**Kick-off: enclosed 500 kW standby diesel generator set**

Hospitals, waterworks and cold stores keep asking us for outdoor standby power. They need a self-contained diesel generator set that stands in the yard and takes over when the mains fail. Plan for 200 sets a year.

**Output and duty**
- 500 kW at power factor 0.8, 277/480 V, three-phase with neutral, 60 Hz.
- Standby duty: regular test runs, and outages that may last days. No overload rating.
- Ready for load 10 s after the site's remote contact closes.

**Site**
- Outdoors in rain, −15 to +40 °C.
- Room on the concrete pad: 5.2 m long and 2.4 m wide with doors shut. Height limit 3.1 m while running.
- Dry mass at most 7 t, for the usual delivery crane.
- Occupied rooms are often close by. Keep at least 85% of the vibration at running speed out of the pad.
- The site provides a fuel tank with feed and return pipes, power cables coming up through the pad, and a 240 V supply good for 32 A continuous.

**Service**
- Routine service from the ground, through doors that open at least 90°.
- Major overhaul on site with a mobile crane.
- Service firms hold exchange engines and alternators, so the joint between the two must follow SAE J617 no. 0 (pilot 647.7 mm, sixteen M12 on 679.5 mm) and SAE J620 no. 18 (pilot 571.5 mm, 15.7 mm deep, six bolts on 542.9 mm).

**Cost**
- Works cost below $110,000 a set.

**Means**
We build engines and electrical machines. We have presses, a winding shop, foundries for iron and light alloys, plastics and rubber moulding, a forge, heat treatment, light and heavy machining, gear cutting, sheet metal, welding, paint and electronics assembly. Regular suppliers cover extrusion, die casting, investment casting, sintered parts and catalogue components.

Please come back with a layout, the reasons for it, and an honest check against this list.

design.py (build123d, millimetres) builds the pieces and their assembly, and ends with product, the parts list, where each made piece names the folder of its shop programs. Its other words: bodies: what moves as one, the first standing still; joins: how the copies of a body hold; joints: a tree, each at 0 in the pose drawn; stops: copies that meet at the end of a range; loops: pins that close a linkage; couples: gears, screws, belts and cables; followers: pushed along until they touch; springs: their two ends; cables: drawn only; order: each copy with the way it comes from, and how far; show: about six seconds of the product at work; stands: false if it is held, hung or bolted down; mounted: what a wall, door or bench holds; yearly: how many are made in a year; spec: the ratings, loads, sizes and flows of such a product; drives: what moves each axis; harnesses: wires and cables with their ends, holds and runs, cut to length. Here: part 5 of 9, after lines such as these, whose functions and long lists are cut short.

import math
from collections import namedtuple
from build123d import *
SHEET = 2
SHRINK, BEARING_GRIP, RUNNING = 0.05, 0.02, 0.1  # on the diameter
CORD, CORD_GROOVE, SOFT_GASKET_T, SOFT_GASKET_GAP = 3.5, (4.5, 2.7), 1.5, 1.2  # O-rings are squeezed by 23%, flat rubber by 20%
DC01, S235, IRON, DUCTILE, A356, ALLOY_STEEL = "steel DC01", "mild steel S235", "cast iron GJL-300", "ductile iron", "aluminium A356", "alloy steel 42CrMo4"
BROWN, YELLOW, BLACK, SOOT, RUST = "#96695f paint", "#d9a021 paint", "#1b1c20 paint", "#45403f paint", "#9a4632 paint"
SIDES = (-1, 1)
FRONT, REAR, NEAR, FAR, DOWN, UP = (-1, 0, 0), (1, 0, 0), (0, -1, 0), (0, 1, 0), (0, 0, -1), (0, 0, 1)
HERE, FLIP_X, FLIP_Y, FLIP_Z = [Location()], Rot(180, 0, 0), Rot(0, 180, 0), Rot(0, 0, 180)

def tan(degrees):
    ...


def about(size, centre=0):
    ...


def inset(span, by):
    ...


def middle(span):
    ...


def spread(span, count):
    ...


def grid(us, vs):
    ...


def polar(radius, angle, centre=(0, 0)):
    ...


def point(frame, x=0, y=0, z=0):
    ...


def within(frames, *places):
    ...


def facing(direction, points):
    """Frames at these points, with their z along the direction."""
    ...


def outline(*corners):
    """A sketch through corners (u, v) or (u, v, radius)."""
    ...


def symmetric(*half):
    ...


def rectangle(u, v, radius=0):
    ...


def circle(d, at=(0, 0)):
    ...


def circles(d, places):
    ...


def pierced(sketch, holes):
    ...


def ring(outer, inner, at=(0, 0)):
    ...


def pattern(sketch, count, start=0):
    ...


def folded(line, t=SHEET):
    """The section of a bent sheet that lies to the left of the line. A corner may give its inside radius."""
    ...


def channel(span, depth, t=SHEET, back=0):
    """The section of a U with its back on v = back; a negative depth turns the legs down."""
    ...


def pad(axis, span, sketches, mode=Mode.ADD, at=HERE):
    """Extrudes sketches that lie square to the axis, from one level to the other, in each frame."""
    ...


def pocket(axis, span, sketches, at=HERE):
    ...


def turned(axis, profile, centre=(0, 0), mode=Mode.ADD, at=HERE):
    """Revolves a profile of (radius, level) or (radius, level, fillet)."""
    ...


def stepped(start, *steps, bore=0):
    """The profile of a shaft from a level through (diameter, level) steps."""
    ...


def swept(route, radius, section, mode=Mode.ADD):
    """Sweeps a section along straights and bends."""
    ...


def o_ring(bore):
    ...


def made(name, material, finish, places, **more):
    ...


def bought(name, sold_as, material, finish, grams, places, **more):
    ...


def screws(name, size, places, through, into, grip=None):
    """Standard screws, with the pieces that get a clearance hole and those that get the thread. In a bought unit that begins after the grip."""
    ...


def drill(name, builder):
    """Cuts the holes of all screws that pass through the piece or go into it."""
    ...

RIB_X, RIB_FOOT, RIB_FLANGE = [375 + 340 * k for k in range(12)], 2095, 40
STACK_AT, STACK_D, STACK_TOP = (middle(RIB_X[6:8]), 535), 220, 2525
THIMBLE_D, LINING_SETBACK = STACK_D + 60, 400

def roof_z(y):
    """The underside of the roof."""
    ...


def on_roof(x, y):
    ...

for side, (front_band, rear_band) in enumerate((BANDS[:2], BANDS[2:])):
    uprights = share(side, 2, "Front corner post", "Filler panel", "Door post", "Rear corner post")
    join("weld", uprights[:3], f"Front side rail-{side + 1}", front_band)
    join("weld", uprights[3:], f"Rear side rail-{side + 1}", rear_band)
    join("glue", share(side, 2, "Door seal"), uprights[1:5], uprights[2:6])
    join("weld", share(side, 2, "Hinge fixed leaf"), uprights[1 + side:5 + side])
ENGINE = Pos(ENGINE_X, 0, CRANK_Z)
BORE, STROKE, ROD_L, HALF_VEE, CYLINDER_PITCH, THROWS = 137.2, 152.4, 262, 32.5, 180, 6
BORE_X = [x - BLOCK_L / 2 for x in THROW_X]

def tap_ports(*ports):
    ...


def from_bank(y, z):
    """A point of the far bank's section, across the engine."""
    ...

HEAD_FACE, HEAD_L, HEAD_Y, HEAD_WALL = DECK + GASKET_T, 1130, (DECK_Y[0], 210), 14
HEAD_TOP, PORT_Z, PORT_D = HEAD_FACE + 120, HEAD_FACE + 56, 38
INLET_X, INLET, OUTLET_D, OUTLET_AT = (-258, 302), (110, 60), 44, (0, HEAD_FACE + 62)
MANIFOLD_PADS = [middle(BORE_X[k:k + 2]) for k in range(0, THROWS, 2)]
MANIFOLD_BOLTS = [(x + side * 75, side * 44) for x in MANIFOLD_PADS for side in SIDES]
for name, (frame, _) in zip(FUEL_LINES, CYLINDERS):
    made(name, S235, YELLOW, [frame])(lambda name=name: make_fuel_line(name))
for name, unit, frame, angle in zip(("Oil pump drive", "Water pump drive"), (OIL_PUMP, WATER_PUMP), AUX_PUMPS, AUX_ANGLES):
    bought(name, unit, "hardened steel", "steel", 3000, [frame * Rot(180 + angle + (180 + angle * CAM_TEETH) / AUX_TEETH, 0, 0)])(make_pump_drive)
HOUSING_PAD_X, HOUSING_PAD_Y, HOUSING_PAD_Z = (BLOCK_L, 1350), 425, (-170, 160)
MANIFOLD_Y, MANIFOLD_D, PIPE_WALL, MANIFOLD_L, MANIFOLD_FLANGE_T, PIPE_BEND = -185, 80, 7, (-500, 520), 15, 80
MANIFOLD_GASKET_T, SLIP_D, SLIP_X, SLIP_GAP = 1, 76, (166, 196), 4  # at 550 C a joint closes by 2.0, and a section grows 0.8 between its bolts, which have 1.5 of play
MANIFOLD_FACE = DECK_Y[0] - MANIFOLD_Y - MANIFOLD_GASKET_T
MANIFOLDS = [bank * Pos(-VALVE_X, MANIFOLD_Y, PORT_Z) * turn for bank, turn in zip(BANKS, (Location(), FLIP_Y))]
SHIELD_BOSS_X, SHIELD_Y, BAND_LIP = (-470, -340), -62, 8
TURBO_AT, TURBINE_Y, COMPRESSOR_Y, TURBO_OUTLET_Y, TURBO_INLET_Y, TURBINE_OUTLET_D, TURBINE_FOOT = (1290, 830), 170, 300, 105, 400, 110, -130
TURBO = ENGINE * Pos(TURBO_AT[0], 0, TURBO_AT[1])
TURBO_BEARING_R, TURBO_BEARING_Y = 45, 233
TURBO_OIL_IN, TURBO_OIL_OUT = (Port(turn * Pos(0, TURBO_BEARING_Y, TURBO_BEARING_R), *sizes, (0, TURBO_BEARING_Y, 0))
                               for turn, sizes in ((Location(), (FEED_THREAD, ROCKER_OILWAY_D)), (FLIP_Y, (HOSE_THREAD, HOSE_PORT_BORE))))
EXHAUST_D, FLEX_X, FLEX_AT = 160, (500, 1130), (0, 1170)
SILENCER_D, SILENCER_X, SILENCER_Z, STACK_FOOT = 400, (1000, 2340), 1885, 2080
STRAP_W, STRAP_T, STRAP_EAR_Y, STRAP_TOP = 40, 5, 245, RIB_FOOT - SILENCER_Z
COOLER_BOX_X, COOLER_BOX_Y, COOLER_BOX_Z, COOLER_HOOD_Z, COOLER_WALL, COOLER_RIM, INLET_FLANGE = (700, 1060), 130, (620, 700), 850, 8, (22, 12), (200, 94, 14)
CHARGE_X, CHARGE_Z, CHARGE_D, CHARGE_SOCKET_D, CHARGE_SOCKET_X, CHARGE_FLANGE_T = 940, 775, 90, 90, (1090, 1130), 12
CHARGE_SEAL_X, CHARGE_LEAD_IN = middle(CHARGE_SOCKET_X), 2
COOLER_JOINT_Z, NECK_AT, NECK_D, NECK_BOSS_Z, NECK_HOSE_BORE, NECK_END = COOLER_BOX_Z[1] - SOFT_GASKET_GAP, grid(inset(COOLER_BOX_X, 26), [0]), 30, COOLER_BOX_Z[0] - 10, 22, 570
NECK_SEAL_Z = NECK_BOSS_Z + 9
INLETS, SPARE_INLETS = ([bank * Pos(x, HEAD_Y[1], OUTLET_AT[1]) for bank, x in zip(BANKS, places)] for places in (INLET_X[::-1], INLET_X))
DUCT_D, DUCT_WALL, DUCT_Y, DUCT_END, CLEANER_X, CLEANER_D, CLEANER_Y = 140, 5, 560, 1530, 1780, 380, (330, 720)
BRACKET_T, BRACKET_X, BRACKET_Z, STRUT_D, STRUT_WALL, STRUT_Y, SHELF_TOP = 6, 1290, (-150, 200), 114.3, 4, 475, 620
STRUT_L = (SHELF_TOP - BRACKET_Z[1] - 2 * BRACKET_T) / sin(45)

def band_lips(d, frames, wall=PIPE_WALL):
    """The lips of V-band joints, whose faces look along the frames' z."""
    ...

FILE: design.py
def manifold_section(name, centre, outside, inside):
    """The pipe of two cylinders between two profiles, with its runners and flange."""
    ports = about(CYLINDER_PITCH, centre)
    with BuildPart() as manifold:
        turned("x", [(0, outside[0][1]), *outside, (0, outside[-1][1])])
        pad("y", (0, MANIFOLD_FACE), [rectangle(about(PORT_D + 2 * PIPE_WALL, x), about(PORT_D + 2 * PIPE_WALL), 12) for x in ports])
        pad("y", (MANIFOLD_FACE - MANIFOLD_FLANGE_T, MANIFOLD_FACE), rectangle(about(CYLINDER_PITCH + 76, centre), about(110), 16))
        if centre < 0:
            pad("y", (SHIELD_Y, 0), circles(20, grid(SHIELD_BOSS_X, [0])))
        if centre > 0:
            band_lips(MANIFOLD_D, facing(REAR, [(MANIFOLD_L[1], 0, 0)]))
        turned("x", [(0, inside[0][1]), *inside, (0, inside[-1][1])], mode=Mode.SUBTRACT)
        pocket("y", (0, MANIFOLD_FACE), [rectangle(about(PORT_D, x), about(PORT_D), 5) for x in ports])
        drill(name, manifold)
    return manifold.part


MANIFOLD_R, MANIFOLD_BORE_R = MANIFOLD_D / 2, MANIFOLD_D / 2 - PIPE_WALL
SLIP_SPIGOT = [(SLIP_D / 2, SLIP_X[0]), (SLIP_D / 2, SLIP_X[1] + SLIP_GAP), (MANIFOLD_R, SLIP_X[1] + SLIP_GAP)]


def turned_about(profile):
    return [(r, -x) for r, x in profile[::-1]]


@made("Front manifold", IRON, RUST, MANIFOLDS)
def make_front_manifold():
    return manifold_section("Front manifold", MANIFOLD_PADS[0], [(MANIFOLD_R, MANIFOLD_L[0], 16), *turned_about(SLIP_SPIGOT)],
                            [(MANIFOLD_BORE_R, MANIFOLD_L[0] + PIPE_WALL, 9), (MANIFOLD_BORE_R, -SLIP_X[0])])


@made("Middle manifold", IRON, RUST, MANIFOLDS)
def make_middle_manifold():
    """The spigots of its neighbours slide in its two sockets."""
    floor, seat = SLIP_X[0] - SLIP_GAP, (SLIP_D + RUNNING) / 2
    outside, inside = [(MANIFOLD_R, floor - 20), (SLIP_D / 2 + PIPE_WALL, floor - 8), (SLIP_D / 2 + PIPE_WALL, SLIP_X[1])], [(MANIFOLD_BORE_R, floor), (seat, floor), (seat, SLIP_X[1])]
    return manifold_section("Middle manifold", MANIFOLD_PADS[1], turned_about(outside) + outside, turned_about(inside) + inside)


@made("Exhaust manifold", IRON, RUST, MANIFOLDS)
def make_exhaust_manifold():
    """The rear section, with the outlet."""
    return manifold_section("Exhaust manifold", MANIFOLD_PADS[2], [*SLIP_SPIGOT, (MANIFOLD_R, MANIFOLD_L[1])], [(MANIFOLD_BORE_R, SLIP_X[0]), (MANIFOLD_BORE_R, MANIFOLD_L[1])])


@bought("Manifold gasket", "multi-layer steel exhaust gasket, six beaded ports 38", "stainless steel 304", "steel", 650, MANIFOLDS)
def make_manifold_gasket():
    span = (MANIFOLD_FACE, MANIFOLD_FACE + MANIFOLD_GASKET_T)
    with BuildPart() as gasket:  # as clamped
        pad("y", span, [rectangle(MANIFOLD_PADS[::2], about(30)), *(rectangle(about(CYLINDER_PITCH + 76, x), about(110), 16) for x in MANIFOLD_PADS)])
        pocket("y", span, [rectangle(about(PORT_D + 2, x), about(PORT_D + 2), 5) for x in BORE_X])
        drill("Manifold gasket", gasket)
    return gasket.part


@made("Heat shield", DC01, YELLOW, MANIFOLDS)
def make_heat_shield():
    with BuildPart() as shield:
        pad("x", (-515, -290), folded([(-10, -72), (SHIELD_Y, -25), (SHIELD_Y, 25), (-10, 72)]))
        drill("Heat shield", shield)
    return shield.part


def exhaust_route(side):
    x, y, z = point(ENGINE.inverse() * MANIFOLDS[side > 0], MANIFOLD_L[1])
    return [(x, y, z), (TURBO_AT[0], y, z), (TURBO_AT[0], side * TURBINE_Y, z + abs(y) - TURBINE_Y), (TURBO_AT[0], side * TURBINE_Y, TURBO_AT[1] + TURBINE_FOOT)]


def exhaust_pipe(side):
    route = exhaust_route(side)
    with BuildPart() as pipe:
        swept(route, PIPE_BEND, ring(MANIFOLD_D, MANIFOLD_D - 2 * PIPE_WALL))
        band_lips(MANIFOLD_D, facing(FRONT, route[:1]) + facing(UP, route[-1:]))
    return pipe.part


@made("Near exhaust pipe", IRON, RUST, [ENGINE])
def make_near_exhaust_pipe():
    return exhaust_pipe(-1)


@made("Far exhaust pipe", IRON, RUST, [ENGINE])
def make_far_exhaust_pipe():
    return exhaust_pipe(1)


TURBOCHARGER = "turbocharger for 280 kW, V-band inlet 80 and outlet 110, compressor inlet 140, oil feed M14 and drain M27"


@bought("Turbine", TURBOCHARGER, "cast iron", RUST, 15000, within([TURBO], FLIP_Z, Location()))
def make_turbine():
    scroll = about(80, TURBINE_Y)
    with BuildPart() as turbine:
        turned("y", [(0, TURBO_OUTLET_Y), (TURBINE_OUTLET_D / 2, TURBO_OUTLET_Y), (TURBINE_OUTLET_D / 2, scroll[0] - 4), (98, scroll[0] - 4, 34), (98, scroll[1] + 4, 34), (TURBO_BEARING_R, scroll[1] + 4),
                     (TURBO_BEARING_R, COMPRESSOR_Y - 48), (0, COMPRESSOR_Y - 48)])
        pad("z", (TURBINE_FOOT, 0), circle(MANIFOLD_D, (0, TURBINE_Y)))
        band_lips(MANIFOLD_D, facing(DOWN, [(0, TURBINE_Y, TURBINE_FOOT)]))
        band_lips(TURBINE_OUTLET_D, facing(NEAR, [(0, TURBO_OUTLET_Y, 0)]))
        pocket("z", (TURBINE_FOOT, 0), circle(MANIFOLD_D - 2 * PIPE_WALL, (0, TURBINE_Y)))
        pocket("y", (TURBO_OUTLET_Y, scroll[1] - 4), circle(TURBINE_OUTLET_D - 2 * PIPE_WALL))
        tap_ports(TURBO_OIL_IN, TURBO_OIL_OUT)
    return turbine.part


def compressor(side):
    scroll, outlet, mouth = about(96, COMPRESSOR_Y), (side * COMPRESSOR_Y, CHARGE_Z - TURBO_AT[1]), CHARGE_SOCKET_X[0] + 4 - TURBO_AT[0]
    with BuildPart() as housing:
        turned("y", [(r, side * y, fillet) for r, y, fillet in ((0, scroll[0], 0), (115, scroll[0], 40), (115, scroll[1], 40), (DUCT_D / 2, scroll[1], 0), (DUCT_D / 2, TURBO_INLET_Y, 0), (0, TURBO_INLET_Y, 0))])
        turned("x", [(0, mouth), (CHARGE_SOCKET_D / 2 - RUNNING, mouth), (CHARGE_SOCKET_D / 2 - RUNNING, mouth + 45), (32, 0), (0, 0)], outlet)
        pocket("y", (side * (scroll[0] + 10), side * TURBO_INLET_Y), circle(DUCT_D - 2 * DUCT_WALL))
        turned("x", [(0, mouth), (CHARGE_D / 2 - 6, mouth), (26, 0), (0, 0)], outlet, Mode.SUBTRACT)
        pocket("x", about(CORD_GROOVE[0], CHARGE_SEAL_X - TURBO_AT[0]), ring(CHARGE_SOCKET_D, CHARGE_SOCKET_D - 2 * CORD_GROOVE[1], outlet))
    return housing.part


for name, side in zip(("Near compressor", "Far compressor"), SIDES):
    bought(name, TURBOCHARGER, "aluminium", YELLOW, 6000, [TURBO])(lambda side=side: compressor(side))


@bought("Charge pipe seal", "O-ring 84.5 x 3.5, FKM", "rubber FKM", "black rubber", 5, within([ENGINE], *facing(REAR, [(CHARGE_SEAL_X, y, CHARGE_Z) for y in about(2 * COMPRESSOR_Y)])))
def make_charge_pipe_seal():
    return o_ring(84.5)


@made("Exhaust riser", IRON, SOOT, [TURBO])
def make_exhaust_riser():
    top = FLEX_AT[1] - TURBO_AT[1]
    outlet = (FLEX_X[1] - TURBO_AT[0], 0, top)
    with BuildPart() as riser:
        for wall, mode in ((0, Mode.ADD), (PIPE_WALL, Mode.SUBTRACT)):
            swept([(0, 0, wall - 66), (0, 0, top), outlet], 125, circle(EXHAUST_D - 2 * wall), mode)
            pad("y", about(2 * TURBO_OUTLET_Y), circle(TURBINE_OUTLET_D - 2 * wall), mode)
        band_lips(EXHAUST_D, facing(FRONT, [outlet]))
        band_lips(TURBINE_OUTLET_D, within([Location(), FLIP_Z], *facing(FAR, [(0, TURBO_OUTLET_Y, 0)])))
    return riser.part


@bought("Exhaust flex", "stainless exhaust bellows 160 x 630 with V-band ends", "stainless steel 304", "steel", 6000, [ENGINE * Pos(0, *FLEX_AT)])
def make_exhaust_flex():
    r = EXHAUST_D / 2
    with BuildPart() as flex:
        turned("x", [(r - 4, FLEX_X[0]), (r, FLEX_X[0]), *((r + 8 * (k % 2), x) for k, x in enumerate(spread(inset(FLEX_X, 45), 45))), (r, FLEX_X[1]), (r - 4, FLEX_X[1])])
        band_lips(EXHAUST_D, facing(FRONT, [(FLEX_X[0], 0, 0)]) + facing(REAR, [(FLEX_X[1], 0, 0)]), 4)
    return flex.part


@bought("Flex blanket", "exhaust sleeve with tie wires for a bellows 160 x 630, 25 of glass fibre, to 650 C", "glass fabric", "#6f6d70 paint", 2400, [ENGINE * Pos(0, *FLEX_AT)], flexible=True)
def make_flex_blanket():
    inner, (front, rear) = EXHAUST_D / 2 + 8, inset(FLEX_X, 30)
    with BuildPart() as blanket:
        turned("x", [(inner, front), (inner + 25, front, 15), (inner + 25, rear, 15), (inner, rear)])
    return blanket.part


@bought("Silencer", "lagged exhaust silencer 400 x 1340, side inlet 160, end elbow 220", "mild steel", "#6f6d70 paint", 78000, HERE)
def make_silencer():
    (front, rear), axis, (x, y, z) = SILENCER_X, (STACK_AT[1], SILENCER_Z), point(ENGINE, FLEX_X[0], *FLEX_AT)
    with BuildPart() as silencer:
        for wall, mode in ((0, Mode.ADD), (4, Mode.SUBTRACT)):
            r = SILENCER_D / 2 - wall
            turned("x", [(0, front + wall), (r - 40, front + wall), (r, front + 20 + wall), (r, rear - 20 - wall), (r - 40, rear - wall), (0, rear - wall)], axis, mode)
            swept([(x - 150, axis[0] - 100, z), (x - 150, y, z), (x, y, z)], 120, circle(EXHAUST_D - 2 * wall), mode)
            swept([(rear - 20, *axis), (STACK_AT[0], *axis), (*STACK_AT, STACK_FOOT)], 170, circle(STACK_D - 2 * wall), mode)
        band_lips(EXHAUST_D, facing(REAR, [(x, y, z)]), 4)
    return silencer.part


@made("Silencer strap", S235, SOOT, [Pos(x, STACK_AT[1], SILENCER_Z) for x in RIB_X[2:6:3]])
def make_silencer_strap():
    r, ear, top = SILENCER_D / 2 + STRAP_T, STRAP_EAR_Y + 18, STRAP_TOP - STRAP_T
    with BuildPart() as strap:
        pad("x", about(STRAP_W), folded([(-ear, top), (-r, top), (-r, -r, r - STRAP_T), (r, -r, r - STRAP_T), (r, top), (ear, top)], STRAP_T))
        drill("Silencer strap", strap)
    return strap.part


@made("Exhaust stack", S235, SOOT, [Pos(*STACK_AT, STACK_FOOT)])
def make_exhaust_stack():
    with BuildPart() as stack:
        pad("z", (0, STACK_TOP - STACK_FOOT), ring(STACK_D, STACK_D - 6))
    return stack.part


@bought("Roof thimble", "weld-in roof thimble for a stack 220, packed with 30 of ceramic fibre, with flashing and storm collar", "mild steel", SOOT, 4200, [Pos(*STACK_AT)])
def make_roof_thimble():
    bore, case, roof = STACK_D / 2, THIMBLE_D / 2, roof_z(STACK_AT[1])
    with BuildPart() as thimble:
        turned("z", [(bore + 0.5, STACK_FOOT + 5), (case, STACK_FOOT + 5), (case, roof + 60), (case + 24, roof + 44), (case + 24, roof + 46), (bore + 2, roof + 80), (bore + 2, roof + 95),
                     (bore, roof + 95), (bore, roof + 80), (bore + 0.5, roof + 75)])
        pad("z", (0, SHEET), ring(THIMBLE_D + 100, THIMBLE_D - 10), at=[Pos(*STACK_AT).inverse() * on_roof(*STACK_AT)])
    return thimble.part


RAIN_CAP, CAP_PIVOT, CAP_SWING, STACK_MOUTH = "counterweighted rain cap for a stack 220, weld-on bracket", (135, 12), 70, Pos(*STACK_AT, STACK_TOP)


@bought("Rain cap bracket", RAIN_CAP, "mild steel", SOOT, 400, [STACK_MOUTH])
def make_rain_cap_bracket():
    x, z = CAP_PIVOT
    with BuildPart() as bracket:
        pad("y", about(16), outline((STACK_D / 2, -70), (x + 35, -70), (x + 12, z + 12, 10), (x - 12, z + 12, 10), (x - 12, -10), (STACK_D / 2, -10)))
        pocket("y", about(5), outline((x - 40, -20), *(polar(reach, -CAP_SWING, polar(10, -90 - CAP_SWING, CAP_PIVOT)) for reach in (30, 100)), (x + 60, 60), (x - 40, 60)))
        pad("y", about(16), circle(8, CAP_PIVOT))
    return bracket.part


@bought("Rain cap flap", RAIN_CAP, "mild steel", SOOT, 1000, [STACK_MOUTH])
def make_rain_cap_flap():
    x, z = CAP_PIVOT
    with BuildPart() as flap:
        pad("z", (0, SHEET), circle(STACK_D + 16))
        pad("y", about(4), pierced(outline((-40, SHEET), (x + 90, SHEET), (x + 90, 75, 10), (x + 40, 75, 10), (x + 30, z + 10), (-40, z + 10, 10)), [circle(8.2, CAP_PIVOT)]))
    return flap.part


def band_clamp(d):
    inner, outer, low, high = d / 2 + 2, d / 2 + BAND_LIP + 0.5, 5 + (BAND_LIP - 2) * tan(20), 5 - 0.5 * tan(20)
    half = [(outer, high), (inner, low), (inner, low + 1.5), (outer + 1.5, high + 1)]
    with BuildPart() as clamp:
        turned("z", [*half, *((r, -z) for r, z in half[::-1])])
        pocket("z", about(30), rectangle((0, d), (-16, -6)))
        pad("y", (-6, 44), ring(9, 6, (outer + 5, 0)))
    return clamp.part


for name, d, places in (("Manifold clamp", MANIFOLD_D, [frame for side in SIDES for route in [exhaust_route(side)] for frame in facing(REAR, route[:1]) + facing(UP, route[-1:])]),
                        ("Turbine clamp", TURBINE_OUTLET_D, facing(NEAR, [(TURBO_AT[0], y, TURBO_AT[1]) for y in about(2 * TURBO_OUTLET_Y)])),
                        ("Flex clamp", EXHAUST_D, facing(REAR, [(x, *FLEX_AT) for x in FLEX_X]))):
    bought(name, f"V-band clip for a pipe {d}, with T-bolt", "stainless spring steel 301", "steel", d + 15, within([ENGINE], *places), flexible=True)(lambda d=d: band_clamp(d))


def cooler_plan(by=0):
    return rectangle(inset(COOLER_BOX_X, by), inset(about(2 * COOLER_BOX_Y), by))


def cooler_rim():
    return rectangle(COOLER_BOX_X, about(2 * (COOLER_BOX_Y + COOLER_RIM[0])), 10)


@made("Aftercooler housing", A356, YELLOW, [ENGINE])
def make_aftercooler_housing():
    inlets, (floor, top), face = within([ENGINE.inverse()], *INLETS), (COOLER_BOX_Z[0], COOLER_JOINT_Z), HEAD_Y[1]

    def trunk(y, low, high):
        return symmetric(from_bank(y, low), from_bank(y, high), (from_bank(y, high)[0], floor + 20))

    with BuildPart() as housing:
        pad("z", (floor, top), cooler_plan())
        pad("z", (NECK_BOSS_Z, floor), circles(NECK_D + 16, NECK_AT))
        pad("z", (top - COOLER_RIM[1], top), cooler_rim())
        pad("x", about(INLET[0] + 2 * COOLER_WALL, inlets[0].position.X), trunk(face + 8, 452, 534))
        pad("y", (0, INLET_FLANGE[2]), rectangle(*map(about, INLET_FLANGE[:2]), 20), at=inlets)
        pocket("z", (floor + COOLER_WALL, top), cooler_plan(COOLER_WALL))
        pocket("x", about(INLET[0], inlets[0].position.X), trunk(face + 17, 456, 531))
        pocket("y", (0, 20), rectangle(about(INLET[0] - 2), about(INLET[1]), 15), inlets)
        pocket("z", (NECK_BOSS_Z, top), circles(NECK_D + RUNNING, NECK_AT))
        drill("Aftercooler housing", housing)
    return housing.part


@bought("Aftercooler core", "water-cooled charge air core 343 x 243 x 72 with two grooved necks for hoses 22", "copper", "copper", 11000, [ENGINE])
def make_aftercooler_core():
    """Water rises through one neck into a header, and runs along flat tubes to the other."""
    height, necks = (COOLER_BOX_Z[0] + COOLER_WALL, COOLER_BOX_Z[1]), [Pos(*at) for at in NECK_AT]
    with BuildPart() as core:
        pad("z", height, pierced(cooler_plan(COOLER_WALL + 0.5), [rectangle(inset(COOLER_BOX_X, 42), about(14, y)) for y in spread(about(200), 11)]))
        turned("z", stepped(NECK_END, (NECK_HOSE_BORE, NECK_BOSS_Z), (NECK_D, height[0])), at=necks)
        pocket("z", about(CORD_GROOVE[0], NECK_SEAL_Z), ring(NECK_D + 1, NECK_D + RUNNING - 2 * CORD_GROOVE[1]), necks)
        pocket("z", (NECK_END, middle(height)), circle(NECK_HOSE_BORE - 3), necks)
        pocket("z", inset(height, 3), rectangle(about(26), about(230)), necks)
        pocket("z", inset(height, 3), [rectangle((NECK_AT[0][0], NECK_AT[1][0]), about(3, y)) for y in spread(about(180), 10)])
    return core.part


@bought("Core neck seal", "O-ring 24.5 x 3.5, FKM", "rubber FKM", "black rubber", 2, [ENGINE * Pos(*at, NECK_SEAL_Z) for at in NECK_AT])
def make_core_neck_seal():
    return o_ring(24.5)


@made("Hood gasket", "rubber FKM", "black rubber", [ENGINE * Pos(0, 0, COOLER_JOINT_Z + SOFT_GASKET_GAP / 2)])
def make_hood_gasket():
    with BuildPart() as gasket:
        pad("z", about(SOFT_GASKET_T), pierced(cooler_rim(), [cooler_plan(COOLER_WALL)]))
        drill("Hood gasket", gasket)
    return gasket.part


@made("Aftercooler hood", A356, YELLOW, [ENGINE])
def make_aftercooler_hood():
    foot, wall = COOLER_BOX_Z[1], 12

    def side_view(by):
        (front, rear), top = inset(COOLER_BOX_X, by), COOLER_HOOD_Z - by
        return outline((front, foot), (front, foot + 52 - by / 2, 30), (front + 120 - by / 2, top, 30), (rear, top, 24 - by), (rear, foot))

    with BuildPart() as hood:
        pad("y", about(2 * COOLER_BOX_Y - 6), side_view(0))
        pad("y", about(2 * COOLER_BOX_Y), rectangle(about(160, CHARGE_X), about(110, CHARGE_Z), 8))
        pad("z", (foot, foot + COOLER_RIM[1]), cooler_rim())
        pocket("y", about(2 * (COOLER_BOX_Y - wall - 3)), side_view(wall))
        pocket("y", about(2 * COOLER_BOX_Y), circle(CHARGE_D - 12, (CHARGE_X, CHARGE_Z)))
        drill("Aftercooler hood", hood)
    return hood.part


@made("Inlet blank", S235, YELLOW, SPARE_INLETS)
def make_inlet_blank():
    with BuildPart() as blank:
        pad("y", (0, BRACKET_T), rectangle(*map(about, INLET_FLANGE[:2]), 20))
        drill("Inlet blank", blank)
    return blank.part

def charge_pipe(name, side):
    face, y, (front, rear), seat, sleeve = side * COOLER_BOX_Y, side * COMPRESSOR_Y, CHARGE_SOCKET_X, CHARGE_SOCKET_D / 2, CHARGE_SOCKET_D / 2 + 14
    route = [(CHARGE_X, face, CHARGE_Z), (CHARGE_X, y, CHARGE_Z), (rear, y, CHARGE_Z)]
    with BuildPart() as pipe:
        swept(route, PIPE_BEND, circle(CHARGE_D))
        pad("y", (face, face + side * CHARGE_FLANGE_T), rectangle(about(156, CHARGE_X), about(104, CHARGE_Z), 40))
        turned("x", [(0, front - 30), (CHARGE_D / 2 - 1, front - 30), (sleeve, front - 6), (sleeve, rear), (0, rear)], (y, CHARGE_Z))
        swept(route, PIPE_BEND, circle(CHARGE_D - 12), Mode.SUBTRACT)
        turned("x", [(0, front - 1), (seat, front - 1), (seat, rear - CHARGE_LEAD_IN), (seat + CHARGE_LEAD_IN, rear), (0, rear)], (y, CHARGE_Z), Mode.SUBTRACT)
        drill(name, pipe)
    return pipe.part


@made("Near charge pipe", A356, YELLOW, [ENGINE])
def make_near_charge_pipe():
    return charge_pipe("Near charge pipe", -1)


@made("Far charge pipe", A356, YELLOW, [ENGINE])
def make_far_charge_pipe():
    return charge_pipe("Far charge pipe", 1)


BRACKETS = within([ENGINE * Pos(BRACKET_X, 0, 0)], FLIP_Z, Location())


@made("Strut bracket", S235, YELLOW, BRACKETS)
def make_strut_bracket():
    with BuildPart() as bracket:
        pad("z", BRACKET_Z, channel(about(160), 90, BRACKET_T, HOUSING_PAD_Y))
        pocket("y", about(20, HOUSING_PAD_Y), circles(22, grid(about(84), [BRACKET_Z[1] - 35])))
        drill("Strut bracket", bracket)
    return bracket.part


@made("Strut foot", S235, YELLOW, within(BRACKETS, Pos(0, STRUT_Y, BRACKET_Z[1])))
def make_strut_foot():
    with BuildPart() as foot:
        pad("z", (0, BRACKET_T), rectangle(about(200), about(130), 8))
        drill("Strut foot", foot)
    return foot.part


@made("Air cleaner strut", S235, YELLOW, [ENGINE * Pos(BRACKET_X, y, BRACKET_Z[1] + BRACKET_T) * Rot(0, 45, 0) for y in about(2 * STRUT_Y)])
def make_air_cleaner_strut():
    with BuildPart() as strut:
        pad("z", (-STRUT_D, STRUT_L + STRUT_D), ring(STRUT_D, STRUT_D - 2 * STRUT_WALL))
        pad("y", about(2 * STRUT_D), outline((-STRUT_D, -STRUT_D), (STRUT_D, STRUT_D), (STRUT_D, STRUT_L + STRUT_D), (-STRUT_D, STRUT_L - STRUT_D)), Mode.INTERSECT)
    return strut.part


@made("Air cleaner shelf", S235, YELLOW, [ENGINE * Pos(CLEANER_X, 0, SHELF_TOP)])
def make_air_cleaner_shelf():
    with BuildPart() as shelf:
        pad("y", about(2 * CLEANER_Y[1] - 80), folded([(130, -60), (130, 0), (-175, 0)], BRACKET_T))
        drill("Air cleaner shelf", shelf)
    return shelf.part


def air_cleaner(name, side):
    (inner, outer), r, foot = CLEANER_Y, CLEANER_D / 2, SHELF_TOP - TURBO_AT[1]
    with BuildPart() as cleaner:
        turned("y", [(radius, side * y, fillet) for radius, y, fillet in ((0, inner, 0), (r, inner, 20), (r, outer - 30, 0), (r + 5, outer - 30, 0), (r + 5, outer, 6), (0, outer, 0))])
        pad("y", (side * (inner + 40), side * (outer - 60)), symmetric((100, foot), (100, foot + 70)))
        pad("x", (DUCT_END + 4 - CLEANER_X, 0), circle(DUCT_D, (side * DUCT_Y, 0)))
        pad("y", (side * (outer - 70), side * (outer + 3)), pattern(rectangle((r - 6, r + 11), about(18)), 4, 45))  # the cover's clips
        pocket("y", (side * (inner + 20), side * outer), ring(CLEANER_D - 50, CLEANER_D - 130))
        pocket("x", (DUCT_END - CLEANER_X, -100), circle(DUCT_D - 2 * DUCT_WALL, (side * DUCT_Y, 0)))
        drill(name, cleaner)
    return cleaner.part


for name, side in zip(("Near air cleaner", "Far air cleaner"), SIDES):
    bought(name, "dry air cleaner 380 on a saddle, side outlet 140, 25 m3/min", "steel", YELLOW, 14000, [ENGINE * Pos(CLEANER_X, 0, TURBO_AT[1])])(lambda name=name, side=side: air_cleaner(name, side))
    screws(f"{name} bolt", "ISO4017 M12x25", within([ENGINE], *facing(DOWN, [(CLEANER_X + x, side * y, SHELF_TOP - BRACKET_T) for x, y in ((70, 400), (-70, 620))])), ["Air cleaner shelf"], [name], BRACKET_T)


def duct_points(side):
    return [(TURBO_AT[0], side * (TURBO_INLET_Y + 4), TURBO_AT[1]), (TURBO_AT[0], side * DUCT_Y, TURBO_AT[1]), (DUCT_END, side * DUCT_Y, TURBO_AT[1])]


def air_duct(side):
    with BuildPart() as duct:
        swept(duct_points(side), 110, ring(DUCT_D, DUCT_D - 2 * DUCT_WALL))
    return duct.part


@made("Near air duct", A356, YELLOW, [ENGINE])
def make_near_air_duct():
    return air_duct(-1)


@made("Far air duct", A356, YELLOW, [ENGINE])
def make_far_air_duct():
    return air_duct(1)


def hose(route, bore, bend=0):
    """A moulded hose, drawn tight by a worm-drive clip near each end."""
    with BuildPart() as tube:
        swept(route, bend, ring(bore + 10, bore - 0.6))
        pad("z", (8, 21), ring(bore + 13, bore + 6), at=[Plane(end, z_dir=Vector(other) - Vector(end)).location for end, other in (route[:2], route[:-3:-1])])
    return tube.part


@bought("Duct hose", "coupling hose 140 x 70 with two hose clips", "rubber EPDM", "black rubber", 320,
        within([ENGINE], *(frame for side in SIDES for frame in facing(FAR, duct_points(side)[:1]) + facing(REAR, duct_points(side)[-1:]))), flexible=True)
def make_duct_hose():
    return hose([(0, 0, z) for z in about(70)], DUCT_D)


screws("Manifold bolt", "ISO4017 M12x30", within(MANIFOLDS, *facing(NEAR, [(x, MANIFOLD_FACE - MANIFOLD_FLANGE_T, z) for x, z in MANIFOLD_BOLTS])),
       ["Front manifold", "Middle manifold", "Exhaust manifold", "Manifold gasket"], ["Cylinder head"])
screws("Heat shield bolt", "ISO4017 M8x16", within(MANIFOLDS, *facing(NEAR, [(x, SHIELD_Y - SHEET, 0) for x in SHIELD_BOSS_X])), ["Heat shield"], ["Front manifold"])
